**Background**

A brand that sells science toys online wants a solar-powered boat robot kit for children from eight years. The child builds a robot that swims the crawl across a basin or paddling pool, and sees how sunlight drives its arms and feet. The kit travels by post as loose parts. A broken part, or a robot that won't run, comes back as a return.

**Goals**

- Swim in full sun on a 1.5 V, 0.15 W solar supply, without a battery.
- Each arm makes at least 60 turns a minute in the water, and the feet kick.
- The light-collecting surface can be tilted by hand through at least 70° and stays where it is set.
- A child builds it without tools, glue or soldering. Joints that are rebuilt need no more than 30 N.
- The working drive can be seen.
- 200,000 kits a year, at an online price of 25 US dollars and a packed factory cost of no more than 6 dollars.

**Constraints**

- Afloat: at most 340 mm long and 185 mm wide with the limbs moving, in 50 mm of water.
- Mass at most 120 g.
- No loose piece larger than 270 x 140 x 50 mm, for a flat postal carton.
- Calm fresh water, sun and splashes.
- EN 71-1 and ASTM F963.
- It joins an existing range, whose pieces have 3 mm pegs and holes, with paired holes 5 mm apart. The range's land builds take their drive from below the power unit, through a 20-tooth, module 1 wheel.
- The maker is a toy firm with its own moulding, toolmaking, printing and packing. Its regular suppliers cover metal pressing, turning and heading, wire goods, sheet and film converting, rubber, textiles, electronics and motors.

# The design

**What full sun leaves for swimming**

1. **One motor drives everything.** The supply gives about 0.1 A. A 6 x 12 mm coreless motor (1.2 V, 14,000 rpm) idles on 12 mA, which leaves 88 mA for torque. Two motors would idle on 24 mA and leave 76 mA, cost more, and let the arms drift out of step. One motor on a cross shaft keeps them half a turn apart.

2. **Three meshes, 82:1.** The motor gives 1.2 V / 1,466 rad/s = 0.82 N mm per amp. With 36/8 x 40/10 x 41/9 = 82 and an assumed efficiency of 0.73, the shaft gets 0.82 x 0.088 x 82 x 0.73 = 4.3 N mm, and 4.8 N mm at the panel's short-circuit current of 0.11 A. I estimate a hand's peak drag at 2.2 N mm at 90 rpm. Two meshes at 18:1, with an efficiency of 0.81, would give 0.82 x 0.088 x 18 x 0.81 = 1.05 N mm. The stroke would then slow to 90 x √(1.05/2.2) = 62 rpm, with nothing left for the feet.

3. **No guards and no slip clutch.** At stall a fingertip 63 mm from the shaft pushes with 4.8/63 = 0.08 N, and the crank rod with 4.8/5.5 = 0.9 N, which can't hurt a finger. Near its dead centres a leg pushes harder; that pinch is still to be worked out, and guarded if it can hurt.

**Staying upright in a shallow basin**

4. **Two hulls, 61 mm between centres.** Their waterplanes are about 5,500 mm² each, so they resist heel with 2 x 5,500 x 30.5² = 10.2 million mm⁴. One hull of the same area, 183 x 60 mm, has 183 x 60³/12 = 3.3 million. The legs run over the open hulls, and the arms outside them.

5. **The hull is one PP moulding with a 0.7 mm skin.** At 95 g the boat sinks about 95,000 / (2 x 3,900 mm² mean section) = 12 mm. A 1.2 mm skin would add up to 20 g and sink it another 2 mm. PP bends in the parcel where a brittle plastic would crack. A thermoformed hull would need its tabs and eyelets fixed on afterwards; moulding includes them. The piece is 242 x 124 x 42 mm and fits the carton.

**A crawl from one turning shaft**

6. **Arms.** A crank disc on each shaft end carries a rod 5.5 mm off centre, and the arm is keyed to that rod. Each arm is three S-shaped paddles, one inner and two outer, and sweeps a radius of about 66 mm. The inner hand passes the hull's skirt at 65 - 61.8 = 3.2 mm.

7. **Legs.** The same rod is the crank pin for the leg, so the kick needs no second crank. A link and two arcs, keyed by hexagon pins, form one stiff connecting rod. It pushes a shin 29.7 mm from the foot's pivot on the stern. The pushed point moves between 110.9 - 5.5 and 110.9 + 5.5 mm from the shaft, which rocks the foot through about 24°. Round pins would let hip and knee fold under the thrust.

**A gearbox that a child can close**

8. **Two side plates shut everything in.** The motor lies in the joint between them, its pinion on a crown gear, so the plates are its clamp. Shafts, gears and sleeves drop in from one side. Clear front and rear covers push over lugs and show the gears.

9. **Shafts and bearings.** The steel shafts are 2 mm, one round and one hexagonal, so the torque needs no set screw. Gears and sleeves are acetal and run dry, with 0.1 mm of play on steel and 0.2 mm in the ABS plates. The left sleeve carries a 16-tooth, module 1 wheel over a window in the floor, for the land builds.

10. **One push-fit system.** Pegs are 0.04 mm under the 3 mm hole and grip by rows of three low pads, 0.05 mm over it. At 0.08 mm I estimate 20 N a row, and a hand, which goes onto two elbow pins at once, would take 2 x 20 = 40 N. At 0.05 mm a row takes 20 x 0.05/0.08 = 12.5 N, and no joint that is rebuilt pushes more than two rows at once. Sharp crush ribs hold the covers and head caps, which are put together once.

**A head that follows the sun**

11. **The panel is the top of the head, on two friction hinges.** The neck's sprung jaws pinch 3.8 mm trunnions. With 5 N a jaw and a friction of 0.4, a hinge holds 4 x 5 x 0.4 x 1.9 = 15 N mm, against about 4 from the head. A ratchet would hold only in steps and need more pieces.

12. **Plug-in leads.** The panel's wires end in two coil springs in the head. Each motor lead has a 2.8 x 0.5 mm blade that slips behind a spring and catches on a pip. The leads loop over the deck with slack for the hinges. Swapped blades reverse the motor.

**How the pieces are made**

- Hull: PP, injection moulded, with a slide at each end for the pin holes.
- Plates, covers, couplers, caps, collars, cranks, limbs, pins, head and neck: ABS, injection moulded. At 200,000 kits the tools pay, and fits and keys come free. Flat limbs part in their middle plane and pins lie in the parting face, so neither needs slides.
- Gears and sleeves: acetal, injection moulded. The crown gear, green gear and output wheel are fed at their hubs, so that they shrink round.
- Shafts: C10C steel, cold headed and nickel plated. The hexagon shaft's collar is upset, where turning would waste bar.
- Contact springs: phosphor bronze, coiled. Sponge: die-cut foam.
- Bought: motor with leads, 39 x 33 mm panel with wires, blade terminals.

**Order of assembly**

1. The factory presses the pinion on the motor and the output wheel on its shaft, crimps the blades on the motor's leads, and solders the springs to the panel's wires.
2. Lay down the right side plate. Add the round shaft, output sleeve, crown gear, motor, green gear, output shaft and take-off sleeve. Close with the left plate.
3. Push on the covers and pin the mounting plates to them.
4. Add crank discs half a turn apart, then rods, legs and arms.
5. Fit couplers and caps to the hull, pin it to the mounting plates, and add the feet.
6. Build the head and neck, plug them into the front cover, and push in the two blades.

For service, limbs, hull and leads pull apart by hand. The gearbox and head caps lose grip if opened often.

**Check against the brief**

- 1.5 V, 0.15 W, no battery: met; how well it swims on that is to be tested.
- 60 turns a minute: to be tested; I expect 90. The feet kick: met, through about 24°.
- Tilt of 70° that stays: range met, 87° at the upper hinge; holding to be tested, also once the sprung jaws have crept in the sun.
- No tools, glue or soldering for the child: met; the sponge is self-adhesive. The 30 N limit isn't shown: a hand goes onto two elbow pins at once, which takes 2 x 12.5 = 25 N, but pads 0.06 mm over the hole bring it to 30 N. The moulds' spread must be worked out, and the pads lowered to suit. Push force, and whether the limbs stay on in play, are to be tested.
- Drive visible: met.
- Length and width: met, at most 300 and 166 mm.
- 50 mm of water: met by estimate, with hands and feet less than 40 mm deep.
- 120 g: 95 g estimated; to be weighed.
- Largest piece: met, 242 x 124 x 42 mm.
- Fresh water, sun and splashes: to be tested; the gearbox and motor aren't sealed, and need a shield if splashes stop them.
- EN 71-1 and ASTM F963: to be tested.
- Range fit: met, with 3 mm holes, 5 mm pairs and the take-off wheel.
- Cost: not costed; the 6 dollars must be checked against suppliers' prices before release. One motor, no battery, switch, board or screws, and pieces shared between left and right serve it.

Weak spots that stay open:

- About 2.4 N on a hand, while the other arm is held, brings the crank rod to its limit. A child can push harder, so the rod and its hexagons must grow; a clutch would cost money and torque.
- Freeboard at the sterns is only about 8 mm while swimming, so waves will swamp it. How much splashed water the open hulls can take must be worked out, and the sterns raised if it is too little.
- Shade stops it; the brief asks only for full sun.
- The crown gear's mesh depends on a 0.05 mm gap at its seat, which the moulds must hold; their tolerances are still to be added up.
- The hip pin passes the hull's side at 1.9 mm, and at less than 1 mm with all play taken up. If the hull's warp can close that gap, the pin's head must be shorter.

design.py (build123d, millimetres) builds the pieces and their assembly, and ends with product, the parts list, where each made piece names the folder of its shop programs. Part 1 of 2:

FILE: design.py
"""Solar swimmer: the crawl-stroke build of a push-together robot kit, afloat on a twin hull.

One panel feeds one motor. It turns a cross shaft through three meshes; two crank discs, half a
turn apart, swing the arms round and push the legs, which rock the feet on the sterns.
x runs from bow to stern, and the robot's left side is -y.
"""

import functools
import math

from build123d import *


LEFT, RIGHT = -1, 1
DRAFT = 1
WALL_DRAFT = 0.5
LEAD_IN = 0.3

# The kit's push-fit system
HOLE = 3
PEG_SLIDE, PEG_GRIP, PAD, PAD_RAMP = 0.04, 0.05, 0.6, 0.7  # a peg slides in its holes, and grips by rows of three low pads, with about 12.5 N a row
GRIP = 0.02  # a hexagon socket on the steel shaft
CRUSH, CRUSH_RIB = 0.2, 0.3  # sharp ribs for what is put together once, in body and head
KEY_PLAY = 0.1
RUNNING_HOLE, PIVOT_D = 3.5, 3.3
PAIR = 5
BOSS = 5.4
HEAD_D, HEAD_LENGTH, HEAD_NECK = 4.4, 5, 3.6
LONG_PIN, LONG_HEAD, SHORT_PIN = 15, 3, 7
KEY_HEAD = 4  # at the hip it dips inside the hull's side
SHORT_GRIPS, KEY_GRIPS, END_GRIPS = (1.7, 5.4), (1.3, 4.2), (1.5, 3.3)
ROD_D = 4
STUD_END, STUD_BODY = 4.8, 12

# Twin hull. Rows from amidships to the stem: x, half beam, height of the gunwale, droop of the inner skirt
KEEL = 5.7
HULL_Y = 30.5
HULL_ROWS = [(0, 24, 28, 0), (28, 24, 28, 0), (50, 23.9, 27.8, 0), (65, 23.3, 27.5, 0.7), (78, 21.8, 27, 2),
             (88, 19.5, 26.4, 2.8), (97, 16, 25.7, 3), (105, 11.4, 25.1, 3), (112, 5.9, 24.7, 3), (118, 0, 24.5, 3)]
STEM_X, HALF_BEAM, BRIDGE_Z = HULL_ROWS[-1][0], HULL_ROWS[0][1], HULL_ROWS[0][2]
KEEL_X, KEEL_HALF = 95, 10  # the keel panel lies deep and wide enough to keep the open sterns clear of the water
SKIRT_X, SKIRT_HALF, SKIRT_DROOP = 126.5, 31.3, 3
SKIN, RIM = 0.7, 0.9
GUSSET_TOP, GUSSET_END = 27, 109
FORK_X = 69
EYELET_X, EYELET_T, EYELET_D, EYELET_Z, EYELET_KEY = 119.4, 1.6, 7.2, 27.2, 3.4
TAB_W, TAB_H, TAB_T, TAB_DRAFT, TAB_HOLE, TAB_HOLE_Z = 10.6, 14, 0.9, 0.1, 3.3, 39
COUPLER_W, COUPLER_L, COUPLER_PEG, COUPLER_HOLE = 6.6, 6.8, 6, 3.6
CAP_D, CAP_L = 5, 5

# Body; heights from its underside
BODY_Z = KEEL + 33
BODY_L, BODY_HALF, PLATE_T, WALL = 39, 18.5, 1.5, 1.4
FRONT_H, REAR_H, HORN_X, HORN_H, SADDLE_H = 41, 42.5, -8, 44.5, 40
DECK_H, DECK_PORT, TAKE_OFF_WINDOW, FLOOR_TONGUE = 33.5, 5.6, 19, 7
LOW_HOLE, HIGH_HOLES = (15, 6.5), [(13.8, 32.5), (11.4, 37)]
TOP_POST, TOP_POST_D, TOP_PEG, POST_PEG = (5.5, 33.1), 3.6, 1.6, 3
SOCKET_DEPTH = 4.5
LUG_HEIGHTS, LUG_W, LUG_L = (6.5, 35.5), 4, 3
COVER_W, COVER_H, COVER_T = 40, 42, 1.6
COVER_HOLE_Y, COVER_HOLE_H, COVER_BOSS, COVER_BOSS_L = 14.5, 17, 4.9, 3
FRONT_NOTCH, REAR_NOTCH, FRONT_PORT_H, REAR_PORT_H, PORT, PORT_FLAT = 10, 6.5, 20.5, 26.5, 4.2, 0.5
COVER_LOW_RIB, RIB_W, RIB_H = 10.8, 1.2, 0.8
FRONT_RIB, REAR_RIB = 30.5, 32
MOUNT_W, MOUNT_T, MOUNT_FOOT, MOUNT_BAR = 37, 4, 13, 16.5
WING_H, WING_HOLES_H, FORK_TIP, FORK_SLOT = 3.5, 6.5, 3.5, 1.5

# Gear train, 82 : 1
MODULE, PRESSURE_ANGLE, SHIFT, BACKLASH = 0.5, 20, 0.3, 0.06
PINION_TOOTH, WHEEL_TOOTH = (0.9, 1.4), (1.1, 1.25)  # addendum and dedendum in modules: deep, to stay in mesh through the bearings' play
MOTOR_TEETH, CROWN_TEETH, RED_TEETH, GREEN_TEETH, GREEN_PINION_TEETH, WHEEL_TEETH = 8, 36, 10, 40, 9, 41
RATIO = CROWN_TEETH / MOTOR_TEETH * GREEN_TEETH / RED_TEETH * WHEEL_TEETH / GREEN_PINION_TEETH
CENTRES = MODULE * (RED_TEETH + GREEN_TEETH) / 2
OUTPUT_H, LAY_ANGLE, MOTOR_ANGLE = 12, 130, 50
MOTOR_D, MOTOR_L, MOTOR_SHAFT, MOTOR_SHAFT_L, MOTOR_R = 6, 12, 0.8, 4.3, 12.2
MOTOR_NIP = 0.1
MOTOR_VOLTS, MOTOR_RPM, IDLE_AMPS, GEAR_EFFICIENCY = 1.2, 14000, 0.012, 0.73
PANEL_AMPS, PANEL_SHORT_AMPS, SWIMMING_RPM = 0.1, 0.11, 90
PINION_FLOOR, PINION_L, PINION_COLLAR, PINION_COLLAR_D = 0.8, 3.2, 0.6, 5.2
CROWN_D, CROWN_IN, CROWN_OUT, CROWN_TIP, CROWN_ROOT, CROWN_WEB = 20, 8.6, 9.8, 1.65, 2.75, 1.2
CROWN_PILOT, CROWN_SEAT, CROWN_SEAT_GAP, CROWN_END_PLAY = 8.6, 9.2, 0.05, 0.5
SHAFT, HEX_SHAFT_L, ROUND_SHAFT_L, JOURNAL, JOURNAL_PLAY = 2, 28, 23, 2.3, 0.1
SHAFT_COLLAR_D, SHAFT_GRIP_L, SHAFT_SLIDE = 3.4, 1.5, 0.06
JOURNAL_STEP, BORE_LAND, GREEN_BEARING = 0.2, 2.8, 8  # a long bore is straight only where it bears, and drafted elsewhere
SLEEVE_D, SLEEVE_END, THRUST_D, THRUST_T, RUNNING_PLAY = 6.6, 22.3, 8.4, 1.3, 0.2
TAKE_OFF_MODULE, TAKE_OFF_TEETH, TAKE_OFF_W = 1, 16, 2.5
WEB_R, WEB_RECESS = 8, 0.6
GATE_ROOM, GATE_SPIGOT_D, GATE_SPIGOT_L = 0.8, 3.2, 0.5  # a gate's stub has this room before it, and touches nothing
GATE_FLAT = 3.7  # from the axis; the output sleeve's collar turns inside the crown gear's seat, and is gated on this flat
# Places along the cross shafts, from the middle of the body toward its left side
RED_FROM, RED_HUB, RED_TO, GREEN_FROM, GREEN_WHEEL, GREEN_PINION, GREEN_TO = -5, 1, 6.8, -4.3, 4.7, 6.5, 11
WHEEL_FROM, WHEEL_W, WHEEL_TO = 8, 2.5, 11
HEX_SHAFT_FROM, ROUND_SHAFT_FROM = -11.8, -8

# Cranks and arms
CRANK_R, CRANK_ANGLE = 5.5, 54
DISC_Y, DISC_T, DISC_D, DISC_TEETH, DISC_TIP_D, DISC_FLANGE = 27.5, 6.5, 21, 14, 27.5, 1.8
KEY_L, DISC_KEY, ROD_KEY = 5, 4, 3.4  # the rod is the weaker, and its stub pushes out of the disc
CRANK_ROD_D, CRANK_JOURNAL, ROD_GROOVES = 4.4, 5.2, (3, 31.5, 36)
COLLAR_D, COLLAR_L, COLLAR_RIBS, COLLAR_SLIT = 6.8, 9.5, 6, 1.5
ARM_Y, PADDLE_T, PADDLE_SPAN, PADDLE_PAIR_ANGLE, PADDLE_RIM, PADDLE_WEB = 70, 5, 16, 73, 1.2, 1.2
ARM_LAG, ELBOW_BEND = 90, 180 - 2 * PADDLE_PAIR_ANGLE

# Legs and feet
LINK_T, LINK_EYE, LINK_HOLE, LINK_ANGLE = 3.5, 8, 14, -88
ARC_Y, ARC_R, ARC_W, ARC_T, ARC_LAP = 40.1, 41, 10, 5, 6.8
ARC_HOLES, ARC_NOTCHES = (67.5, 90, 112.5), range(60, 121, 10)
ARC_POCKETS = [(59, 1.5), (74.5, 8.5), (97, 8.5), (119.5, 1.5)]  # start and sweep
THIGH_ANGLE, KNEE_BEND, LINK_KEY = -5, 30, 45
SHIN_Y, SHIN_T, SHIN_KNEE = 35.8, 3, (-12, 6)  # the pin in its knee swings between the calf and the stern's cap
FOOT_T, FOOT_ANGLE = 4, -15
FOOT_HEEL, FOOT_MID, FOOT_ARCH, FOOT_BALL, FOOT_TOE, FOOT_SPUR = (4.5, -2.2), (10, -2), (24, 0), (33.5, -9), (37, -15), (37.5, -3)
SOLE_X, SOLE_LOW, SOLE_PEGS, SOLE_PEG_L = 41.3, -23.5, (-3.5, -18.5), 4.5
SOLE = [(29, -9), (33, SOLE_LOW), (SOLE_X, SOLE_LOW), (SOLE_X, 0.5), (34.5, 0.5)]
FOOT_POCKETS = [((14.4, -1.4), (19.4, -0.7)), ((27.3, -3.1), (30.2, -5.9)), ((35.5, -20.3), (38.3, -20.3)), ((38.3, -7.7), (38.3, -10.3))]

# Neck and head; the head's origin lies between its ears
NECK_OUT, NECK_L, NECK_ANGLE, NECK_T, NECK_END, NECK_BEND, NECK_DOWEL = 7, 14, 159, 2.5, 6, 2.5, 2.4
TRUNNION_D, TRUNNION_BEAD, BEAD_L = 3.8, 4.1, 0.9
JAW_PINCH, JAW_SLIT, JAW_SLOT, JAW_L = 0.3, 1.4, 2.8, 4.8  # sprung 0.15 each, a jaw presses with 5 N: a hinge holds 15 N mm, and the head asks 4
BASE_D, BASE_T, BLADE_T, BLADE_END = 14, 1.6, 3, 5.2
HEAD_PITCH, HEAD_PIVOT = 12, (10.5, -6.5)
BROW_X, FRAME_TOP, FRAME_HALF, FRAME_T, CHEEK_T = -25, 10, 19, 1.2, 1.4
WINDOW_X, WINDOW_L, WINDOW_W, BROW_RIB_PITCH = -2.5, 37, 31, 7
CHEEK_LINE = [(BROW_X, 7.6), (-14, 6), (-10.5, 0), (6.5, 0), (10, 5), (16.5, 6.2), (17.7, 8.8)]
SHELL_HALF, SHELL_WALL, FACE_X, CHIN_Z = 15, 1.3, -13, -3.8
EYE_Y, EYE_Z, EYE_D, EYE_L = 8.2, 2, 10.4, 4.5
EAR_D, EAR_BOSS, EAR_BORE, EAR_L = 13, 10.6, 8.2, 3
HEAD_CAP_L, CAP_WALL, TERMINAL_CAP_D = 4.4, 1.2, 7.8
BARREL_X, BARREL_Z, BARREL_D, BARREL_BOSS, BARREL_NOSE = 21.5, FRAME_TOP - FRAME_T, 7.2, 5, 1.5
RING_FROM, RING_TO, ROOF_FROM, GAP_TO, SPRING_SEAT, SEAT_T = 6.5, 10.5, 15, 17, 4.3, 1
SPRING_D, SPRING_WIRE, SPRING_L, SPRING_FREE, SPRING_COILS = 4, 0.5, 8, 10.5, 7
TERMINAL_T, TERMINAL_W, TERMINAL_L, CRIMP_D, CRIMP_L = 0.5, 2.8, 5.3, 1.8, 3
TERMINAL_TIP, TERMINAL_HOLE, TERMINAL_EDGE, TERMINAL_BEVEL = 2.4, 1.3, 0.15, 0.6
SLOT_W, SLOT_T, FUNNEL, LEDGE = TERMINAL_W + 0.2, TERMINAL_T + 0.2, 0.4, 0.4  # the socket for a 2.8 x 0.5 blade
PIP_W, PIP_L, PIP_H, PIP_CATCH = 0.8, 1, 0.35, 50
PANEL_L, PANEL_W, PANEL_BOARD, PANEL_RESIN = 39, 33, 1.2, 1.4
SPONGE_L, SPONGE_W, SPONGE_T, SPONGE_SQUEEZE = 14, 24, 3, 0.9
NECK_RANGE, TILT_RANGE = [-20, 35], [-27, 60]

# Wires: (x, z) in the head; (x, height) in the body; (x, y, z) over the keel; (x, y, height) along the deck
LEAD_D, LEAD_NIP, PANEL_WIRE_D = 0.8, 0.65, 0.6
PANEL_WIRE = [(12.5, 7.6), (14.2, 6.9), (17.5, 7.1), (19.6, 8)]
LEAD_EXIT = [(16.9, 32.6), (18.2, 35.6), (21, 38.6)]
LEAD_LOOPS = {
    LEFT: [(27, -4, 73), (36, -6, 72), (46, -11, 63.5), (60, -17, 55), (76, -22, 41), (79, -24, 30), (68, -23, 25), (50, -20, 27), (36, -13, 34), (31, -8, 48), (28, -6, 63)],
    RIGHT: [(25, -1, 74.5), (34, -5, 76), (45, -10, 72), (57, -14, 65), (67, -17, 52), (68, -19, 41), (61, -19, 33), (50, -16, 31), (39, -10, 37), (33, -3, 49), (29, 4, 63)],
}
LEAD_RETURN = [(22, 5.5, 37.3), (12, 6, 36.2), (-4, 6.5, 36.5), (-11, 7.5, 40), (-15, 10.5, 46), (-20, 14.5, 50)]


def polar(length, angle, origin=(0, 0)):
    return origin[0] + length * math.cos(math.radians(angle)), origin[1] + length * math.sin(math.radians(angle))


def turned(point, angle, origin=(0, 0)):
    return polar(math.hypot(*point), math.degrees(math.atan2(point[1], point[0])) + angle, origin)


def bearing(start, end):
    return math.degrees(math.atan2(end[1] - start[1], end[0] - start[0]))


# Places that follow from the sizes, as (x, z)
INSIDE = BODY_HALF - PLATE_T
THRUST = INSIDE - RUNNING_PLAY
NECK_MIDDLE = (BLADE_T + NECK_T) / 2
COVER_X = BODY_L / 2 + COVER_T
MOUNT_X = COVER_X + MOUNT_T
TAB_X = MOUNT_X + TAB_DRAFT
LAY = polar(CENTRES, LAY_ANGLE, (0, OUTPUT_H))
OUTPUT = (0, BODY_Z + OUTPUT_H)
LAY_AXIS = (LAY[0], BODY_Z + LAY[1])
COUPLER_X = EYELET_X + EYELET_T
STERN_PIVOT = (COUPLER_X + COUPLER_HOLE, KEEL + EYELET_Z)
CHORD = ARC_R * math.sqrt(2)
LINK_Y = ARC_Y + (ARC_T + LINK_T) / 2
FOOT_Y = SHIN_Y + (SHIN_T + FOOT_T) / 2
PADDLE_PAIR = polar(PAIR, 180 - PADDLE_PAIR_ANGLE, (PADDLE_SPAN, 0))
NECK_PIVOT = (-COVER_X - NECK_OUT, BODY_Z + FRONT_PORT_H)
TILT_PIVOT = polar(NECK_L, NECK_ANGLE, NECK_PIVOT)
EARS = turned(HEAD_PIVOT, HEAD_PITCH + 180, TILT_PIVOT)
PANEL_Z = BARREL_Z - PANEL_BOARD
SHELL_RIM = [(FACE_X, PANEL_Z - 0.1), (17.3, PANEL_Z - 0.1), (17.7, BARREL_Z)]
SPRING_Y = GAP_TO - TERMINAL_T - SPRING_L
BARREL_SECTION = Plane((BARREL_X, 0, BARREL_Z), x_dir=(0, 1, 0), z_dir=(1, 0, 0))
PIP_CORNER = PIP_H / math.tan(math.radians(PIP_CATCH)) - PIP_L / 2
PINION_R = MOTOR_R - MOTOR_SHAFT_L - PINION_FLOOR
CROWN_BACK = CROWN_ROOT + CROWN_WEB
HEX_SHAFT_TO = HEX_SHAFT_FROM + HEX_SHAFT_L
SHAFT_COLLAR = RED_TO + CROWN_END_PLAY
TAKE_OFF_FROM = WHEEL_TO + GATE_ROOM
JOURNAL_SINK = (HOLE + 2 * LEAD_IN - PIVOT_D) / 2  # a pin's journal stops this deep in a hole's lead-in

# The hexagon holes at an arc's ends are clocked so that the same arcs and link, turned over, make the other leg
CALF_ANGLE = THIGH_ANGLE + KNEE_BEND
FIRST_KEY = LINK_ANGLE + LINK_KEY - THIGH_ANGLE
SECOND_KEY = KNEE_BEND - FIRST_KEY

# A leg's pins, measured from its crank rod with the left leg as it stands
HIP = polar(LINK_HOLE, LINK_ANGLE)
KNEE = polar(CHORD, THIGH_ANGLE, HIP)
ANKLE = polar(CHORD, CALF_ANGLE, KNEE)
LEFT_ANKLE = turned(ANKLE, 0, polar(CRANK_R, CRANK_ANGLE, OUTPUT))
SHIN_TOP = turned((LEFT_ANKLE[0] - STERN_PIVOT[0], LEFT_ANKLE[1] - STERN_PIVOT[1]), -FOOT_ANGLE)


def crank_angle(side):
    return CRANK_ANGLE + (180 if side == RIGHT else 0)


def crank_pin(side):
    return polar(CRANK_R, crank_angle(side), OUTPUT)


def ankle(side):
    """Where leg and shin meet: the fourth corner of the four-bar that crank and stern pivot span."""
    leg, shin, span = math.hypot(*ANKLE), math.hypot(*SHIN_TOP), math.dist(crank_pin(side), STERN_PIVOT)
    opening = math.degrees(math.acos((leg**2 + span**2 - shin**2) / (2 * leg * span)))
    return polar(leg, bearing(crank_pin(side), STERN_PIVOT) + opening, crank_pin(side))


# Features that many pieces share


def extrude_drafted(amount, sketch=None, angle=DRAFT, both=False, mode=Mode.ADD):
    """Extrudes a level sketch along z with draft on its walls; both: to either side of the parting line."""
    for prism in extrude(sketch, amount=amount, dir=(0, 0, 1), mode=Mode.PRIVATE).solids():
        ends = prism.faces().filter_by(Plane.XY).sort_by(Axis.Z, reverse=amount < 0)
        root = Plane(ends[0].center(), z_dir=(0, 0, amount))
        half = prism.draft([face for face in prism.faces() if face not in ends], root, angle)
        add([half, half.mirror(root)] if both else half, mode=mode)


def bore(d, low, high, lead=(LEAD_IN, LEAD_IN)):
    """A cored hole along z, with a lead-in at its lower and upper mouth."""
    r = d / 2
    lower = [(r + lead[0], low), (r, low + lead[0])] if lead[0] else [(r, low)]
    upper = [(r, high - lead[1]), (r + lead[1], high)] if lead[1] else [(r, high)]
    with BuildPart() as hole:
        with BuildSketch(Plane.XZ):
            Polygon((0, low), *lower, *upper, (0, high), align=None)
        revolve()
    return hole.part


def stepped_bore(*steps):
    """A hole along z that one core pin forms, from its (diameter, z) at each step."""
    with BuildPart() as hole:
        with BuildSketch(Plane.XZ):
            Polygon((0, steps[0][1]), *[(d / 2, z) for d, z in steps], (0, steps[-1][1]), align=None)
        revolve()
    return hole.part


def socket(d, floor, mouth):
    """A spare hole of the kit, drawn out upward; its draft closes it to grip a pin."""
    r = d / 2
    with BuildPart() as hole:
        with BuildSketch(Plane.XZ):
            Polygon((0, floor), (r - (mouth - floor) * math.tan(math.radians(WALL_DRAFT)), floor), (r, mouth - LEAD_IN), (r + LEAD_IN, mouth), (0, mouth), align=None)
        revolve()
    return hole.part


def crush_rib():
    """A sharp rib's section; its tip is the origin and points along x."""
    with BuildSketch() as rib:
        Polygon((0, 0), (-CRUSH_RIB, CRUSH_RIB), (-CRUSH_RIB, -CRUSH_RIB), align=None)
    return rib.sketch


def peg(hole, length, grips=None, keyed=False, blend=0):
    """A push-fit peg along z for a hole of this size, with a lead-in at its tip. grips: where its pads stand; half way, if left out.
    keyed: a hexagon, with its corners along x. blend: the hexagon's root flares into the hole's lead-in."""
    core, top = (hole - PEG_SLIDE) / 2, (hole + PEG_GRIP) / 2
    with BuildPart() as pads:
        with BuildSketch(Plane.XZ):
            Polygon((core / 2, -PAD / 2 - PAD_RAMP), (core - 0.02, -PAD / 2 - PAD_RAMP), (top, -PAD / 2), (top, PAD / 2), (core - 0.02, PAD / 2 + PAD_RAMP),
                    (core / 2, PAD / 2 + PAD_RAMP), align=None)
        revolve()
        with BuildSketch():
            with PolarLocations(core, 3, start_angle=90):
                Rectangle(core / 2, PAD)
        extrude(amount=length, both=True, mode=Mode.INTERSECT)
    with BuildPart() as part:
        with BuildSketch():
            if keyed:
                RegularPolygon(core, 6, major_radius=False)
            else:
                Circle(core)
        extrude(amount=length)
        chamfer(part.edges().group_by(Axis.Z)[-1], LEAD_IN)
        if blend:
            with BuildSketch():
                RegularPolygon(core + blend, 6, major_radius=False)
            extrude(amount=blend + 0.1, taper=45)
        with Locations(*[(0, 0, z) for z in grips or [length / 2]]):
            add(pads.part)
    return part.part


def ribbed_bore(shaft, low, high, ribs, crush=CRUSH):
    """A hole along z whose ribs grip a plain shaft, which enters from below."""
    with BuildPart() as hole:
        add(bore(shaft - GRIP, low, high, (LEAD_IN, 0)))
        with BuildSketch(Plane.XY.offset(low + LEAD_IN)):
            with PolarLocations((shaft - crush) / 2, ribs, start_angle=90):
                add(Rot(0, 0, 180) * crush_rib())
        extrude(amount=high - low, mode=Mode.SUBTRACT)
        with BuildSketch(Plane.XZ):
            Polygon((0, low), (shaft / 2 + crush, low), (shaft / 2 - crush, low + 4 * LEAD_IN), (0, low + 4 * LEAD_IN), align=None)
        revolve()
    return hole.part


def hex_end(flats, length):
    with BuildPart() as part:
        with BuildSketch():
            RegularPolygon(flats / 2, 6, major_radius=False)
        extrude(amount=length)
        chamfer(part.edges().group_by(Axis.Z)[-1], LEAD_IN)
    return part.part


def hex_socket(flats, low, high, rotation=0):
    """A hexagon hole along z, with a lead-in at its upper mouth."""
    with BuildPart() as hole:
        for z, size in ((low, flats), (high - LEAD_IN, flats), (high, flats + 2 * LEAD_IN)):
            with BuildSketch(Plane.XY.offset(z)):
                RegularPolygon(size / 2, 6, major_radius=False, rotation=rotation)
        loft(ruled=True)
    return hole.part


def shaft_socket(floor, mouth):
    """A blind hexagon along z. The steel shaft slides in, and is gripped only where it bottoms."""
    steps = [(floor, -GRIP), (floor + SHAFT_GRIP_L, -GRIP), (floor + SHAFT_GRIP_L + LEAD_IN, SHAFT_SLIDE), (mouth - LEAD_IN, SHAFT_SLIDE), (mouth, SHAFT_SLIDE + 2 * LEAD_IN)]
    with BuildPart() as hole:
        for z, over in steps:
            with BuildSketch(Plane.XY.offset(z)):
                RegularPolygon((SHAFT + over) / 2, 6, major_radius=False)
        loft(ruled=True)
    return hole.part


def hex_hole(flats, low, high, rotation=0):
    """A hexagon hole right through, with a lead-in at both mouths."""
    with BuildPart() as hole:
        add(hex_socket(flats, (low + high) / 2, high, rotation))
        mirror(about=Plane.XY.offset((low + high) / 2))
    return hole.part


def bar(start, end, width):
    """A round-ended strip between two points."""
    with BuildSketch() as strip:
        with Locations(((start[0] + end[0]) / 2, (start[1] + end[1]) / 2)):
            SlotCenterToCenter(math.dist(start, end), width, rotation=bearing(start, end))
    return strip.sketch


def spur(teeth, shift, module=MODULE):
    """Involute teeth; the first points along x. Pinions are shifted out and topped, their wheels shifted in."""
    angle = math.radians(PRESSURE_ANGLE)
    pitch = module * teeth / 2
    addendum, dedendum = PINION_TOOTH if shift > 0 else WHEEL_TOOTH
    base, root, tip = pitch * math.cos(angle), pitch + module * (shift - dedendum), pitch + module * (shift + addendum)

    def half(r):
        local = math.acos(min(base / r, 1))
        thickness = module * (math.pi / 2 + 2 * shift * math.tan(angle)) - BACKLASH
        return math.degrees(thickness / (2 * pitch) + math.tan(angle) - angle - math.tan(local) + local)

    start, step = max(base, root), 360 / teeth
    radii = (start, (start + tip) / 2, tip)
    with BuildSketch() as gear:
        with BuildLine():
            for centre in (k * step for k in range(teeth)):
                for way in (-1, 1):
                    ThreePointArc(*[polar(r, centre + way * half(r)) for r in radii])
                    if start > root:
                        Line(polar(root, centre + way * half(root)), polar(start, centre + way * half(root)))
                ThreePointArc(*[polar(tip, centre + way * half(tip)) for way in (-1, 0, 1)])
                ThreePointArc(*[polar(root, centre + a) for a in (half(root), step / 2, step - half(root))])
        make_face()
    return gear.sketch


# The boat


def hull_ring(length, half, rise, skirt=False):
    """One hull's line in plan at the gunwale's sheer, or at the skirt's edge."""
    rows = [(-x, *rest) for x, *rest in HULL_ROWS[:0:-1]] + HULL_ROWS
    sides = []
    for way in (1, -1):
        points = [Vector(x * length / STEM_X, HULL_Y + way * beam * half / HALF_BEAM,
                         z + rise - skirt * (SKIRT_DROOP if way > 0 else droop)) for x, beam, z, droop in rows]
        sides.append(Edge.make_spline(points, parameters=[row[0] for row in rows]))
    return Wire(sides)


def lens_ring(length, half, z):
    """A level lens like the keel panel."""
    stations = [-row[0] for row in HULL_ROWS[:0:-1]] + [row[0] for row in HULL_ROWS]
    return Wire([Edge.make_spline([Vector(x * length / STEM_X, HULL_Y + way * half * (1 - (x / STEM_X) ** 2), z) for x in stations],
                                  parameters=stations) for way in (1, -1)])


def hull_middle():
    """Keel and gunwale lines half way through the skin."""
    return [lens_ring(KEEL_X - 0.5, KEEL_HALF - 0.2, SKIN / 2), hull_ring(STEM_X + 0.2, HALF_BEAM + 0.15, -RIM / 2)]


def hull_pin_planes(end):
    """The outer faces of the two eyelets and of the tab at this end of the boat."""
    places = [(COUPLER_X, y, EYELET_Z) for y in (-HULL_Y, HULL_Y)] + [(TAB_X + TAB_T, 0, TAB_HOLE_Z)]
    return [Plane((end * x, y, z), x_dir=(0, 0, 1), z_dir=(end, 0, 0)) for x, y, z in places]


def hull_pins(end):
    """The tab's hole is round; an eyelet's is a hexagon, which keeps the coupler's cross hole level"""
    *eyelets, tab = hull_pin_planes(end)
    with BuildPart() as pins:
        with BuildSketch(*eyelets):
            RegularPolygon(EYELET_KEY / 2, 6, major_radius=False)
        with BuildSketch(tab):
            Circle(TAB_HOLE / 2)
        extrude(amount=EYELET_T + 0.1, both=True)
    return pins.part


@functools.cache
def make_hull():
    with BuildPart() as gussets:
        with BuildSketch(Plane.YZ.offset(KEEL_X)):
            with Locations((HULL_Y, 0)):
                Polygon((-0.65, 0), (0.65, 0), (0.4, GUSSET_TOP), (-0.4, GUSSET_TOP), align=None)
        extrude(amount=STEM_X - KEEL_X)
        with BuildSketch(Plane.XZ):
            Polygon((KEEL_X, 0), (STEM_X, 0), (STEM_X, 21), (GUSSET_END, 24), (KEEL_X + 0.5, GUSSET_TOP - 0.2), align=None)
        extrude(amount=-2 * HULL_Y, mode=Mode.INTERSECT)
        add(Solid.make_loft([*hull_middle(), lens_ring(STEM_X, HALF_BEAM, 2 * BRIDGE_Z)], ruled=True), mode=Mode.INTERSECT)
        mirror(about=Plane.YZ)
    with BuildPart() as hull:
        add(Solid.make_loft([lens_ring(KEEL_X, KEEL_HALF, 0), hull_ring(STEM_X + 0.4, HALF_BEAM + 0.35, -RIM),
                             hull_ring(SKIRT_X, SKIRT_HALF, -RIM, skirt=True), hull_ring(SKIRT_X, SKIRT_HALF, 0, skirt=True),
                             hull_ring(STEM_X, HALF_BEAM, 0), lens_ring(KEEL_X - 1, KEEL_HALF - 0.45, SKIN)], ruled=True))
        Box(2 * COUPLER_X - EYELET_T, 4 * HULL_Y, 4 * BRIDGE_Z, align=(Align.CENTER, Align.MIN, Align.CENTER), mode=Mode.INTERSECT)
        add(gussets.part)
        for end in (-1, 1):
            with BuildSketch(Plane.YZ.offset(end * (EYELET_X + EYELET_T / 2))):
                with Locations((HULL_Y, EYELET_Z)):
                    Circle(EYELET_D / 2)
                    Rectangle(EYELET_D, 6, align=(Align.CENTER, Align.MAX))
            extrude(amount=EYELET_T / 2, both=True)
        mirror(about=Plane.XZ)
        for end in (-1, 1):
            with BuildSketch():
                with Locations((end * (TAB_X + TAB_T + 0.2 + TAB_H / 2), 0)):  # the window before each tab
                    Rectangle(TAB_H, TAB_W)
                add(bar((end * FORK_X, 0), (end * KEEL_X, 0), 2))
            extrude(amount=2 * BRIDGE_Z, mode=Mode.SUBTRACT)
            with BuildSketch(Plane.XY.offset(BRIDGE_Z - SKIN / 2)):
                with Locations((end * (TAB_X + TAB_T / 2), 0)):
                    Rectangle(TAB_T + 2 * TAB_DRAFT, TAB_W)
            extrude(amount=TAB_H + SKIN, taper=WALL_DRAFT)
            add(hull_pins(end), mode=Mode.SUBTRACT)
    return hull.part


def make_coupler():
    """Its peg, along -x, is keyed in an eyelet and held by a cap; at the sterns a foot rocks in its cross hole."""
    with BuildPart() as coupler:
        with BuildSketch() as block:
            Rectangle(COUPLER_L, COUPLER_W, align=(Align.MIN, Align.CENTER))
            fillet(block.vertices().group_by(Axis.X)[-1], 2.6)
        extrude_drafted(COUPLER_W / 2, both=True)
        with Locations(Plane((0.1, 0, 0), x_dir=(0, 1, 0), z_dir=(-1, 0, 0))):
            add([hex_end(EYELET_KEY - KEY_PLAY, EYELET_T), peg(HOLE, COUPLER_PEG + 0.1, [EYELET_T + CAP_L / 2])])
        with Locations((COUPLER_HOLE, 0)):
            add(bore(RUNNING_HOLE, -COUPLER_W / 2, COUPLER_W / 2), mode=Mode.SUBTRACT)
    return coupler.part


def make_cap():
    with BuildPart() as cap:
        with BuildSketch():
            Circle(CAP_D / 2)
        extrude_drafted(CAP_L / 2, both=True)
        add(bore(HOLE, -CAP_L / 2, CAP_L / 2), mode=Mode.SUBTRACT)
    return cap.part


def make_mounting_plate():
    """Stands on the bridge at y = 0; its back, toward the cover, is -z."""
    fork_h = BODY_Z + COVER_HOLE_H - KEEL - BRIDGE_Z
    tab_h, fork_w = TAB_HOLE_Z - BRIDGE_Z, MOUNT_W - 2 * COVER_HOLE_Y
    with BuildPart() as plate:
        with BuildSketch() as outline:
            Rectangle(MOUNT_FOOT, MOUNT_BAR, align=(Align.CENTER, Align.MIN))
            with Locations((0, WING_H)):
                Rectangle(MOUNT_W, MOUNT_BAR - WING_H, align=(Align.CENTER, Align.MIN))
            with Locations((-COVER_HOLE_Y, WING_H), (COVER_HOLE_Y, WING_H)):
                Rectangle(fork_w, fork_h + FORK_TIP - WING_H, align=(Align.CENTER, Align.MIN))
            with Locations((-COVER_HOLE_Y, fork_h), (COVER_HOLE_Y, fork_h)):
                Rectangle(FORK_SLOT, 2 * FORK_TIP, align=(Align.CENTER, Align.MIN), mode=Mode.SUBTRACT)
            fillet([v for v in outline.vertices() if abs(v.Y - fork_h) > 0.1], 0.6)
        extrude_drafted(MOUNT_T / 2, both=True)
        for way in (-1, 1):  # the wings are stepped back over the body's lugs
            with Locations((way * (MOUNT_FOOT / 2 + MOUNT_W / 4), 0, -MOUNT_T / 2)):
                Box(MOUNT_W / 2, MOUNT_BAR - 2.6, MOUNT_T, align=(Align.CENTER, Align.MIN, Align.CENTER), mode=Mode.SUBTRACT)
            with Locations(*[(way * x, y) for x, y in ((COVER_HOLE_Y, tab_h), (COVER_HOLE_Y, WING_HOLES_H), (COVER_HOLE_Y - PAIR, WING_HOLES_H))]):
                add(bore(HOLE, 0, MOUNT_T / 2, (0, LEAD_IN)), mode=Mode.SUBTRACT)
        with Locations((0, tab_h), (0, tab_h - PAIR), (-COVER_HOLE_Y, fork_h), (COVER_HOLE_Y, fork_h)):
            add(bore(HOLE, -MOUNT_T / 2, MOUNT_T / 2), mode=Mode.SUBTRACT)
    return plate.part


# Pins and rods, along x


def headed_pin(length, grips, journal=0, keyed=False, head=HEAD_LENGTH):
    """The shank runs toward +x from the head's shoulder. journal: the length on which a piece turns."""
    r, neck = HEAD_D / 2, HEAD_NECK / 2
    shoulder = [(journal, 0), (journal, PIVOT_D / 2), (0, PIVOT_D / 2)] if journal else [(0, 0)]
    with BuildPart() as pin:
        with BuildSketch():
            Polygon((-head, 0), *shoulder, (0, r), (-0.8, r), (-1.1, neck), (-1.8, neck), (-2.1, r), (-head + 0.4, r), (-head, r - 0.4), align=None)
        revolve(axis=Axis.X)
        with Locations(Plane.YZ.offset(journal)):
            add(peg(HOLE, length - journal, [x - journal for x in grips], keyed))
    return pin.part


def make_long_pin():
    return headed_pin(LONG_PIN, (PADDLE_T / 2, LONG_PIN - PADDLE_T / 2), head=LONG_HEAD)


def make_short_pin():
    return headed_pin(SHORT_PIN, SHORT_GRIPS)


def make_key_pin():
    """Its hexagon keeps hip and knee stiff under the leg's thrust."""
    return headed_pin(SHORT_PIN, KEY_GRIPS, keyed=True, head=KEY_HEAD)


def make_ankle_pin():
    to_arc = ARC_Y - ARC_T / 2 - SHIN_Y + SHIN_T / 2 + RUNNING_PLAY
    return headed_pin(SHORT_PIN, [to_arc + ARC_T / 4], to_arc + JOURNAL_SINK, keyed=True)


def make_pivot_pin():
    to_shin = SHIN_Y - SHIN_T / 2 - HULL_Y + COUPLER_W / 2 + RUNNING_PLAY
    return headed_pin(LONG_PIN, (to_shin + SHIN_T / 2, to_shin + SHIN_T + FOOT_T / 2), to_shin + JOURNAL_SINK)


def make_elbow_pin():
    """It is pushed into the arm paddle until the bead at x = 0 stops it; the bead lies between two paddles' lead-ins"""
    r = (HOLE - PEG_SLIDE) / 2
    with BuildPart() as pin:
        with Locations(Plane.YZ):
            add(peg(HOLE, PADDLE_T))
        with Locations(Plane((0, 0, 0), x_dir=(0, 1, 0), z_dir=(-1, 0, 0))):
            add(peg(HOLE, 2 * PADDLE_T, (0.5 * PADDLE_T, 1.5 * PADDLE_T)))
        with BuildSketch():
            Polygon((-2 * LEAD_IN, r - LEAD_IN), (2 * LEAD_IN, r - LEAD_IN), (0, r + LEAD_IN), align=None)
        revolve(axis=Axis.X)
    return pin.part


def make_stud():
    """A short rod with a peg at each end; the first shoulder is at x = 0."""
    with BuildPart() as stud:
        with Locations((-STUD_BODY / 2, 0, 0)):
            Cylinder(ROD_D / 2, STUD_BODY, rotation=(0, 90, 0))
            with Locations(Plane.YZ.offset(STUD_BODY / 2), Plane.ZY.offset(STUD_BODY / 2)):
                add(peg(HOLE, STUD_END, END_GRIPS))
            with BuildSketch():
                with Locations(*[(-STUD_BODY * k / 3, ROD_D / 2) for k in (1, 2)]):
                    Circle(0.4)
        revolve(axis=Axis.X, mode=Mode.SUBTRACT)
    return stud.part


def make_crank_rod():
    """Hexagon ends carry the arm's torque; the shoulder at x = 0 lies on the crank disc. A collar stops on each side of the link's journal"""
    length = ARM_Y - DISC_Y
    with BuildPart() as rod:
        with BuildSketch():
            Rectangle(length, CRANK_ROD_D / 2, align=Align.MIN)
            with Locations((LINK_Y - DISC_Y, 0)):
                Rectangle(LINK_T + 2 * RUNNING_PLAY, CRANK_JOURNAL / 2, align=(Align.CENTER, Align.MIN))
            with Locations(*[(x, CRANK_ROD_D / 2) for x in ROD_GROOVES]):
                Circle(0.3, mode=Mode.SUBTRACT)
        revolve(axis=Axis.X)
        with Locations(Plane((0, 0, 0), x_dir=(0, 1, 0), z_dir=(-1, 0, 0)), Plane.YZ.offset(length)):
            add(peg(ROD_KEY, KEY_L, END_GRIPS, keyed=True, blend=0.2))
    return rod.part


def make_collar():
    """A slit sleeve that springs on the crank rod; the slit lies underneath"""
    with BuildPart() as collar:
        with BuildSketch():
            Circle(COLLAR_D / 2)
            with PolarLocations(COLLAR_D / 2 - 0.3, COLLAR_RIBS):
                Circle(0.7)
            Rectangle(COLLAR_SLIT, COLLAR_D, align=(Align.CENTER, Align.MAX), mode=Mode.SUBTRACT)
        extrude_drafted(COLLAR_L / 2, both=True)
        add(bore(CRANK_ROD_D - CRUSH, -COLLAR_L / 2, COLLAR_L / 2, (0.2, 0.2)), mode=Mode.SUBTRACT)
    return collar.part


# The body. A side plate's y is up, its z runs outward from the middle of the body


def side_plate(side):
    half = BODY_L / 2
    low_holes = [(way * LOW_HOLE[0], LOW_HOLE[1]) for way in (-1, 1)]
    high_holes = [(way * x, y) for x, y in HIGH_HOLES for way in (-1, 1)]
    rear_hole = (-LAY[0], LAY[1])
    lay_end = GREEN_TO + RUNNING_PLAY if side == LEFT else RUNNING_PLAY - GREEN_FROM
    lay_mouth = lay_end + (GATE_SPIGOT_L + GATE_ROOM - RUNNING_PLAY if side == LEFT else 0)
    lay_floor = ROUND_SHAFT_FROM + ROUND_SHAFT_L if side == LEFT else -ROUND_SHAFT_FROM
    motor = Plane((0, OUTPUT_H, 0), z_dir=(*polar(1, MOTOR_ANGLE), 0))
    with BuildSketch() as walls:
        with Locations((0, WALL / 2), (0, DECK_H + WALL / 2)):
            Rectangle(BODY_L, WALL)
        if side == LEFT:  # the land builds' gears reach the take-off wheel through the floor
            Rectangle(TAKE_OFF_WINDOW, 4 * WALL, mode=Mode.SUBTRACT)
    with BuildSketch() as posts:
        with Locations(*low_holes):
            Circle(BOSS / 2)
        with Locations(TOP_POST):
            Circle(TOP_POST_D / 2)
    with BuildSketch() as cradle:  # two saddles for the motor
        with Locations(*[polar(r, MOTOR_ANGLE, (0, OUTPUT_H)) for r in (MOTOR_R + 0.1, MOTOR_R + MOTOR_L - 0.1)]):
            Rectangle(2.2, MOTOR_D + 2.2, rotation=MOTOR_ANGLE)
    with BuildSketch() as bosses:
        with Locations(*high_holes, rear_hole):
            Circle(BOSS / 2)
    with BuildSketch() as lay_boss:
        with Locations(LAY):
            Circle(BOSS / 2)
    with BuildPart() as plate:
        with BuildSketch(Plane.XY.offset(INSIDE)):
            with BuildLine():
                Polyline((-14, FRONT_H), (-half, FRONT_H), (-half, 0), (half, 0), (half, REAR_H), (7, REAR_H))
                Spline((7, REAR_H), (0, SADDLE_H), (HORN_X + 1.5, HORN_H), tangents=((-1, -0.2), (-0.8, 1)))
                RadiusArc((HORN_X + 1.5, HORN_H), (HORN_X - 1.5, HORN_H), -2)
                Spline((HORN_X - 1.5, HORN_H), (-14, FRONT_H), tangents=((-0.8, -1), (-1, -0.1)))
            make_face()
        extrude(amount=PLATE_T)
        for feature, end in ((walls, 0), (posts, 0), (cradle, 0), (bosses, BODY_HALF - SOCKET_DEPTH - 1.2), (lay_boss, lay_end)):
            extrude_drafted(end - INSIDE, Plane.XY.offset(INSIDE) * feature.sketch, WALL_DRAFT)
        if side == RIGHT:
            with BuildSketch(Plane.XY.offset(INSIDE)):  # the crown gear's seat: it centres the gear until the shaft is in, and holds it in mesh
                with Locations((0, OUTPUT_H)):
                    Circle(CROWN_SEAT / 2 + WALL - 0.1)
                    Circle(CROWN_SEAT / 2 - 0.1, mode=Mode.SUBTRACT)
            extrude_drafted(CROWN_BACK + CROWN_SEAT_GAP - INSIDE, angle=WALL_DRAFT)
            with BuildSketch():  # a tongue shuts the floor's window as far as the wheels
                with Locations((0, WALL / 2)):
                    Rectangle(TAKE_OFF_WINDOW - 2 * RUNNING_PLAY, WALL - 0.32)
            extrude_drafted(-FLOOR_TONGUE, angle=WALL_DRAFT)
        else:
            with Locations(LAY):
                add(bore(GATE_SPIGOT_D + 0.4, lay_end, lay_mouth, (0, 0)), mode=Mode.SUBTRACT)
        with BuildSketch(Plane.XY.offset(INSIDE)):  # lugs for the covers
            with Locations(*[(0, height) for height in LUG_HEIGHTS]):
                Rectangle(BODY_L + 2 * LUG_L, LUG_W)
        extrude(amount=PLATE_T)
        tips = plate.edges().group_by(Axis.X)
        chamfer((tips[0] + tips[-1]).filter_by(Axis.Y), LEAD_IN)
        with Locations((0, OUTPUT_H)):
            add(bore(SLEEVE_D + RUNNING_PLAY, INSIDE, BODY_HALF, (LEAD_IN, 0)), mode=Mode.SUBTRACT)
        with Locations(*high_holes, rear_hole):
            add(socket(HOLE, BODY_HALF - SOCKET_DEPTH, BODY_HALF), mode=Mode.SUBTRACT)
        with Locations(*low_holes):
            add(socket(HOLE, WALL + (POST_PEG + 0.5 if side == RIGHT else 0), BODY_HALF), mode=Mode.SUBTRACT)
        with Locations(LAY):
            add(socket(HOLE, lay_floor + 1.1, BODY_HALF), mode=Mode.SUBTRACT)
            add(bore(SHAFT + JOURNAL_PLAY, lay_mouth, lay_floor, (LEAD_IN, 0)), mode=Mode.SUBTRACT)  # shuts the round shaft in
        with Locations(motor):
            with Locations((0, 0, MOTOR_R + MOTOR_L / 2)):
                Cylinder((MOTOR_D - MOTOR_NIP) / 2, MOTOR_L, mode=Mode.SUBTRACT)
                Cylinder(1.5, MOTOR_L + 3, mode=Mode.SUBTRACT)
        with Locations(Plane.XZ.offset(-DECK_H)):  # port for the head of the upright builds
            Cylinder(DECK_PORT / 2, 2 * WALL + 1, mode=Mode.SUBTRACT)
        extrude(bar(*LEAD_EXIT[:2], LEAD_NIP), amount=1.2 * LEAD_D, mode=Mode.SUBTRACT)  # nips a lead, and keeps a pull off the motor
        for place, size in ((low_holes[0], HOLE), (low_holes[1], HOLE), (TOP_POST, TOP_PEG)):
            if side == LEFT:
                with Locations(Plane((*place, 0), z_dir=(0, 0, -1))):
                    add(peg(size, POST_PEG))
            else:
                with Locations(place):
                    add(bore(size, 0, POST_PEG + 0.5, (LEAD_IN, 0)), mode=Mode.SUBTRACT)
        if side == RIGHT:
            mirror(about=Plane.XY, mode=Mode.REPLACE)
    return plate.part


def make_left_side_plate():
    return side_plate(LEFT)


def make_right_side_plate():
    return side_plate(RIGHT)


def cover(notch, port_h, high_rib, seat):
    """Its inner face is z = 0. seat: the port takes the neck, and has a boss and a flat."""
    half = COVER_W / 2
    sockets = [(way * COVER_HOLE_Y, COVER_HOLE_H + k * PAIR) for way in (-1, 1) for k in (0, 1)]
    with BuildPart() as part:
        with BuildSketch() as outline:
            Rectangle(COVER_W, COVER_H, align=(Align.CENTER, Align.MIN))
            Polygon((-8, COVER_H - notch), (8, COVER_H - notch), (11, COVER_H), (-11, COVER_H), align=None, mode=Mode.SUBTRACT)
            Polygon((-5.5, 0), (5.5, 0), (4, 3), (-4, 3), align=None, mode=Mode.SUBTRACT)
            fillet(outline.vertices(), 1)
        extrude_drafted(COVER_T)
        with BuildSketch():
            add([bar(*sockets[:2], COVER_BOSS), bar(*sockets[2:], COVER_BOSS)])
            if seat:
                with Locations((0, port_h)):
                    Circle(PORT / 2 + 1.4)
        extrude_drafted(-COVER_BOSS_L)
        with BuildSketch():
            with Locations((0, COVER_LOW_RIB), (0, high_rib)):
                Rectangle(2 * INSIDE - 1, RIB_W)
        extrude_drafted(-RIB_H)
        with BuildSketch(mode=Mode.PRIVATE) as window:  # four ribs grip a lug, which is too short to bend for a barb
            Rectangle(PLATE_T + KEY_PLAY, LUG_W + KEY_PLAY)
            for size, start in ((PLATE_T, 0), (LUG_W, 90)):
                with PolarLocations((size - CRUSH) / 2, 2, start_angle=start):
                    add(Rot(0, 0, 180) * crush_rib(), mode=Mode.SUBTRACT)
        for place in [(way * (INSIDE + PLATE_T / 2), h) for way in (-1, 1) for h in LUG_HEIGHTS]:
            extrude(Pos(place) * window.sketch, amount=COVER_T, mode=Mode.SUBTRACT)
        with Locations(*sockets):
            add(bore(HOLE, -COVER_BOSS_L, COVER_T, (0, LEAD_IN)), mode=Mode.SUBTRACT)
        with Locations((0, port_h)):
            add(bore(PORT, -COVER_BOSS_L, COVER_T, (0, LEAD_IN)), mode=Mode.SUBTRACT)
        if seat:
            with Locations((0, port_h + PORT / 2, -COVER_BOSS_L)):
                Box(PORT, 2 * PORT_FLAT, COVER_BOSS_L, align=(Align.CENTER, Align.CENTER, Align.MIN))
    return part.part


def make_front_cover():
    return cover(FRONT_NOTCH, FRONT_PORT_H, FRONT_RIB, True)


def make_rear_cover():
    return cover(REAR_NOTCH, REAR_PORT_H, REAR_RIB, False)


# The drive. Parts on the cross shafts have z = 0 in the middle of the body; motor parts at the cross shaft


def make_motor():
    with BuildPart() as motor:
        with Locations((0, 0, MOTOR_R)):
            Cylinder(MOTOR_D / 2, MOTOR_L, align=(Align.CENTER, Align.CENTER, Align.MIN))
        chamfer(motor.edges().filter_by(GeomType.CIRCLE), 0.2)
        add(bore(MOTOR_SHAFT + 0.04, MOTOR_R, MOTOR_R + MOTOR_L - 2, (0, 0)), mode=Mode.SUBTRACT)
    return motor.part


def make_motor_shaft():
    with BuildPart() as shaft:
        with Locations((0, 0, MOTOR_R - MOTOR_SHAFT_L)):
            Cylinder(MOTOR_SHAFT / 2, MOTOR_SHAFT_L + MOTOR_L - 2.1, align=(Align.CENTER, Align.CENTER, Align.MIN))
    return shaft.part


def make_motor_pinion():
    """Its bore is blind: it is pressed on until the shaft bottoms"""
    top = PINION_R + PINION_L + PINION_COLLAR
    with BuildPart() as pinion:
        extrude(Plane.XY.offset(PINION_R) * spur(MOTOR_TEETH, SHIFT), amount=PINION_L)
        with BuildSketch(Plane.XY.offset(PINION_R + PINION_L)):
            Circle(PINION_COLLAR_D / 2)
        extrude(amount=PINION_COLLAR)
        with Locations(Rot(180, 0, 0)):
            add(ribbed_bore(MOTOR_SHAFT, -top, -PINION_R - PINION_FLOOR, 3, CRUSH / 2), mode=Mode.SUBTRACT)
    return pinion.part


def make_crown_gear():
    """Face teeth for the motor's pinion, and a long pinion; it runs free on the output shaft, with its back on the right side plate's seat."""
    with BuildPart() as tooth:  # the flanks open out toward the rim, as a face gear's do
        for r, tip, root in ((CROWN_IN, 0.42, 0.84), (CROWN_OUT, 0.3, 1.36)):
            with BuildSketch(Plane.YZ.offset(r)):
                Polygon((-root / 2, -CROWN_ROOT), (root / 2, -CROWN_ROOT), (tip / 2, -CROWN_TIP), (-tip / 2, -CROWN_TIP), align=None)
        loft()
    with BuildPart() as gear:
        with BuildSketch(Plane.XZ):
            Polygon((0, RED_FROM), (2.4, RED_FROM), (2.5, -CROWN_BACK), (CROWN_PILOT / 2 - 1, -CROWN_BACK), (CROWN_PILOT / 2 - 0.9, RED_FROM + 0.1),
                    (CROWN_PILOT / 2 - LEAD_IN, RED_FROM + 0.1), (CROWN_PILOT / 2, RED_FROM + 0.6), (CROWN_PILOT / 2, -CROWN_BACK), (CROWN_D / 2, -CROWN_BACK),
                    (CROWN_D / 2, -CROWN_ROOT), (3.2, -CROWN_ROOT), (3.1, RED_HUB), (0, RED_HUB), align=None)
        revolve()
        with PolarLocations(0, CROWN_TEETH):
            add(tooth.part)
        extrude(Plane.XY.offset(RED_HUB) * spur(RED_TEETH, SHIFT), amount=RED_TO - RED_HUB)
        small, large = JOURNAL + JOURNAL_PLAY, JOURNAL + JOURNAL_STEP + JOURNAL_PLAY
        add(stepped_bore((small, RED_FROM), (large, RED_TO - BORE_LAND), (large, RED_TO - 0.2), (large + 0.4, RED_TO)), mode=Mode.SUBTRACT)
    return gear.part


def make_green_gear():
    with BuildPart() as gear:
        extrude(Plane.XY.offset(GREEN_WHEEL) * spur(GREEN_TEETH, -SHIFT), amount=GREEN_PINION - GREEN_WHEEL)
        extrude(Plane.XY.offset(GREEN_PINION) * spur(GREEN_PINION_TEETH, SHIFT), amount=GREEN_TO - GREEN_PINION)
        with BuildSketch(Plane.XY.offset(GREEN_WHEEL)):
            Circle(WEB_R)
            Circle(3.2, mode=Mode.SUBTRACT)
        extrude(amount=WEB_RECESS, mode=Mode.SUBTRACT)
        with BuildSketch(Plane.XY.offset(GREEN_WHEEL)):
            Circle(2.1)
        extrude_drafted(GREEN_FROM - GREEN_WHEEL)
        with BuildSketch(Plane.XY.offset(GREEN_TO)):  # carries the gate, inside the side plate's boss
            Circle(GATE_SPIGOT_D / 2)
        extrude(amount=GATE_SPIGOT_L)
        d, end = SHAFT + JOURNAL_PLAY, GREEN_TO + GATE_SPIGOT_L
        add(stepped_bore((d + 0.7, GREEN_FROM), (d + 0.4, GREEN_FROM + 0.2), (d + 0.2, end - GREEN_BEARING - LEAD_IN), (d, end - GREEN_BEARING), (d, end)), mode=Mode.SUBTRACT)
    return gear.part


def make_output_wheel():
    """The factory presses it on the shaft, against the collar."""
    with BuildPart() as wheel:
        extrude(Plane.XY.offset(WHEEL_FROM) * spur(WHEEL_TEETH, -SHIFT), amount=WHEEL_W)
        for z, depth in ((WHEEL_FROM, WEB_RECESS), (WHEEL_FROM + WHEEL_W, -WEB_RECESS)):
            with BuildSketch(Plane.XY.offset(z)):
                Circle(WEB_R)
            extrude(amount=depth, mode=Mode.SUBTRACT)
        with BuildSketch(Plane.XY.offset(WHEEL_FROM)):
            Circle(2.5)
        extrude(amount=WHEEL_TO - WHEEL_FROM)
        with Locations(Rot(180, 0, 0)):
            add(hex_socket(SHAFT - GRIP, -WHEEL_TO, -WHEEL_FROM), mode=Mode.SUBTRACT)
    return wheel.part


def make_hex_shaft():
    """Hexagon where it carries torque, two journals under the crown gear; the collar stops the wheel and keeps the gear's end play"""
    small, large, step = JOURNAL / 2, (JOURNAL + JOURNAL_STEP) / 2, RED_TO - BORE_LAND
    with BuildPart() as shaft:
        with BuildSketch(Plane.XZ):
            Polygon((0, RED_FROM), (small, RED_FROM), (small, step - LEAD_IN), (large, step), (large, SHAFT_COLLAR), (SHAFT_COLLAR_D / 2, SHAFT_COLLAR),
                    (SHAFT_COLLAR_D / 2, WHEEL_FROM), (0, WHEEL_FROM), align=None)
        revolve()
        with Locations(Plane.XY.offset(WHEEL_FROM)):
            add(hex_end(SHAFT, HEX_SHAFT_TO - WHEEL_FROM))
        with Locations(Plane((0, 0, RED_FROM), x_dir=(1, 0, 0), z_dir=(0, 0, -1))):
            add(hex_end(SHAFT, RED_FROM - HEX_SHAFT_FROM))
    return shaft.part

def make_round_shaft():
    with BuildPart() as shaft:
        with Locations((0, 0, ROUND_SHAFT_FROM)):
            Cylinder(SHAFT / 2, ROUND_SHAFT_L, align=(Align.CENTER, Align.CENTER, Align.MIN))
        chamfer(shaft.edges().filter_by(GeomType.CIRCLE), LEAD_IN)
    return shaft.part


def sleeve(start, shaft_end, take_off):
    """Runs in a side plate and keys the crank disc to the shaft, whose end stops it; z runs outward."""
    key_floor = SLEEVE_END - KEY_L - 0.1
    with BuildPart() as part:
        with BuildSketch(Plane.XZ):
            Polygon((0, start), (2.2, start), (2.4, THRUST - THRUST_T), (THRUST_D / 2, THRUST - THRUST_T), (THRUST_D / 2, THRUST), (SLEEVE_D / 2, THRUST),
                    (SLEEVE_D / 2 - 0.05, SLEEVE_END - 0.2), (SLEEVE_D / 2 - 0.25, SLEEVE_END), (0, SLEEVE_END), align=None)
        revolve()
        if take_off:  # drives the 20-tooth wheel on the land builds' axle under the body
            extrude(Plane.XY.offset(start) * spur(TAKE_OFF_TEETH, 0, TAKE_OFF_MODULE), amount=TAKE_OFF_W)
            with BuildSketch(Plane.XY.offset(start)):
                Circle(THRUST_D / 2)
            extrude(amount=THRUST - start)
        else:
            add(socket(JOURNAL + 0.1, shaft_end + WALL, SLEEVE_END), mode=Mode.SUBTRACT)
            split(bisect_by=Plane.YZ.offset(GATE_FLAT), keep=Keep.BOTTOM)
        add([hex_socket(DISC_KEY, key_floor, SLEEVE_END), bore(SHAFT / 2, shaft_end, key_floor, (0, 0))], mode=Mode.SUBTRACT)
        with Locations(Rot(180, 0, 0)):
            add(shaft_socket(-shaft_end, -start), mode=Mode.SUBTRACT)
    return part.part


def make_output_sleeve():
    return sleeve(GATE_ROOM - RED_FROM, -HEX_SHAFT_FROM, False)


def make_take_off_sleeve():
    return sleeve(TAKE_OFF_FROM, HEX_SHAFT_TO, True)


def make_crank_disc():
    """Its face is z = 0. The hole on +x is the keyed one."""
    with BuildSketch() as tooth:
        Polygon((DISC_D / 2 - 1, -1.4), (DISC_TIP_D / 2, -0.9), (DISC_TIP_D / 2, 0.9), (DISC_D / 2 - 1, 1.4), align=None)
    with BuildPart() as disc:
        with BuildSketch(Plane.XY.offset(-DISC_T)):
            Circle(DISC_D / 2)
        extrude(amount=DISC_T, taper=DRAFT)
        fillet(disc.edges().sort_by(Axis.Z)[-1], 1)
        with BuildSketch(Plane.XY.offset(-DISC_T)):
            Circle(DISC_D / 2 + 0.6)
            with PolarLocations(0, DISC_TEETH):
                add(tooth.sketch)
        extrude(amount=DISC_FLANGE)
        with BuildSketch(Plane.XY.offset(-DISC_T)):
            Circle(DISC_D / 2 - 1.4)
        extrude(amount=DISC_T - PLATE_T, taper=DRAFT, mode=Mode.SUBTRACT)
        with BuildSketch(Plane.XY.offset(-PLATE_T)):
            Circle(SLEEVE_D / 2 + 0.3)
            with PolarLocations(CRANK_R, 3):
                Circle(BOSS / 2 - 0.1)
            with Locations((CRANK_R, 0)):
                Circle(ROD_KEY / 2 + WALL)
                Rectangle(DISC_D / 2 - CRANK_R - 0.5, ROD_KEY + 2 * WALL, align=(Align.MIN, Align.CENTER))
            Circle(DISC_D / 2 - 1, mode=Mode.INTERSECT)
        extrude_drafted(SLEEVE_END + PLATE_T - DISC_Y)
        with Locations(Plane((0, 0, SLEEVE_END - DISC_Y), x_dir=(1, 0, 0), z_dir=(0, 0, -1))):
            add(peg(DISC_KEY, KEY_L, END_GRIPS, keyed=True, blend=0.2))
        add(socket(HOLE, -3.8, 0), mode=Mode.SUBTRACT)
        with Locations(polar(CRANK_R, 120), polar(CRANK_R, 240)):
            add(socket(HOLE, -DISC_T, 0), mode=Mode.SUBTRACT)
        with Locations((CRANK_R, 0)):
            add(hex_socket(ROD_KEY, -DISC_T, 0), mode=Mode.SUBTRACT)
    return disc.part


# Limbs: flat pieces with their middle plane at z = 0


def paddle(keyed):
    """Two half-round scoops, back to back. keyed: the hole on -x is a hexagon for the crank rod."""
    centre, lobe = PADDLE_SPAN / 2, PADDLE_SPAN / 2 + HOLE
    ends = [(PADDLE_SPAN, 0), PADDLE_PAIR, (0, 0), (-PADDLE_PAIR[0], -PADDLE_PAIR[1]), (-PADDLE_SPAN, 0)]
    with BuildSketch() as scoop:
        with BuildLine():
            CenterArc((centre, 0), lobe, 0, 180)
            CenterArc((0, 0), HOLE, 180, 90)
            Line((0, -HOLE), (PADDLE_SPAN, -HOLE))
            CenterArc((PADDLE_SPAN, 0), HOLE, 270, 90)
        make_face()
    with BuildSketch() as pocket:
        add(scoop.sketch)
        offset(amount=-PADDLE_RIM)
        add(bar(ends[0], ends[1], 2 * HOLE if keyed else BOSS), mode=Mode.SUBTRACT)
        Circle(HOLE, mode=Mode.SUBTRACT)
    with BuildSketch() as window:
        with Locations((centre, PADDLE_RIM - HOLE + 0.1)):
            Ellipse(4.2, 4.8)
            Rectangle(10, 10, align=(Align.CENTER, Align.MAX), mode=Mode.SUBTRACT)
    with BuildPart() as part:
        with BuildSketch():
            with PolarLocations(0, 2):
                add(scoop.sketch)
        extrude_drafted(PADDLE_T / 2, both=True)
        for turn in (0, 180):
            for way in (-1, 1):
                extrude_drafted(way * (PADDLE_WEB - PADDLE_T) / 2, Location((0, 0, way * PADDLE_T / 2), turn) * pocket.sketch, mode=Mode.SUBTRACT)
            extrude(Rot(0, 0, turn) * window.sketch, amount=PADDLE_T, both=True, mode=Mode.SUBTRACT)
        with Locations(*(ends[:-1] if keyed else ends)):
            add(bore(HOLE, -PADDLE_T / 2, PADDLE_T / 2), mode=Mode.SUBTRACT)
        if keyed:
            with Locations(ends[-1]):
                add(hex_hole(ROD_KEY, -PADDLE_T / 2, PADDLE_T / 2, ARM_LAG), mode=Mode.SUBTRACT)
    return part.part


def make_arm_paddle():
    return paddle(True)


def make_hand_paddle():
    return paddle(False)


def make_link():
    """The eye at the origin runs on the crank rod."""
    with BuildPart() as link:
        with BuildSketch():
            add(bar((0, 0), (LINK_HOLE + PAIR, 0), 2 * HOLE))
            Circle(LINK_EYE / 2)
        extrude_drafted(LINK_T / 2, both=True)
        add(bore(CRANK_JOURNAL + RUNNING_PLAY, -LINK_T / 2, LINK_T / 2), mode=Mode.SUBTRACT)
        with Locations((LINK_HOLE + PAIR, 0)):
            add(bore(HOLE, -LINK_T / 2, LINK_T / 2), mode=Mode.SUBTRACT)
        with Locations((LINK_HOLE, 0)):
            add(hex_hole(HOLE, -LINK_T / 2, LINK_T / 2, LINK_KEY), mode=Mode.SUBTRACT)
    return link.part
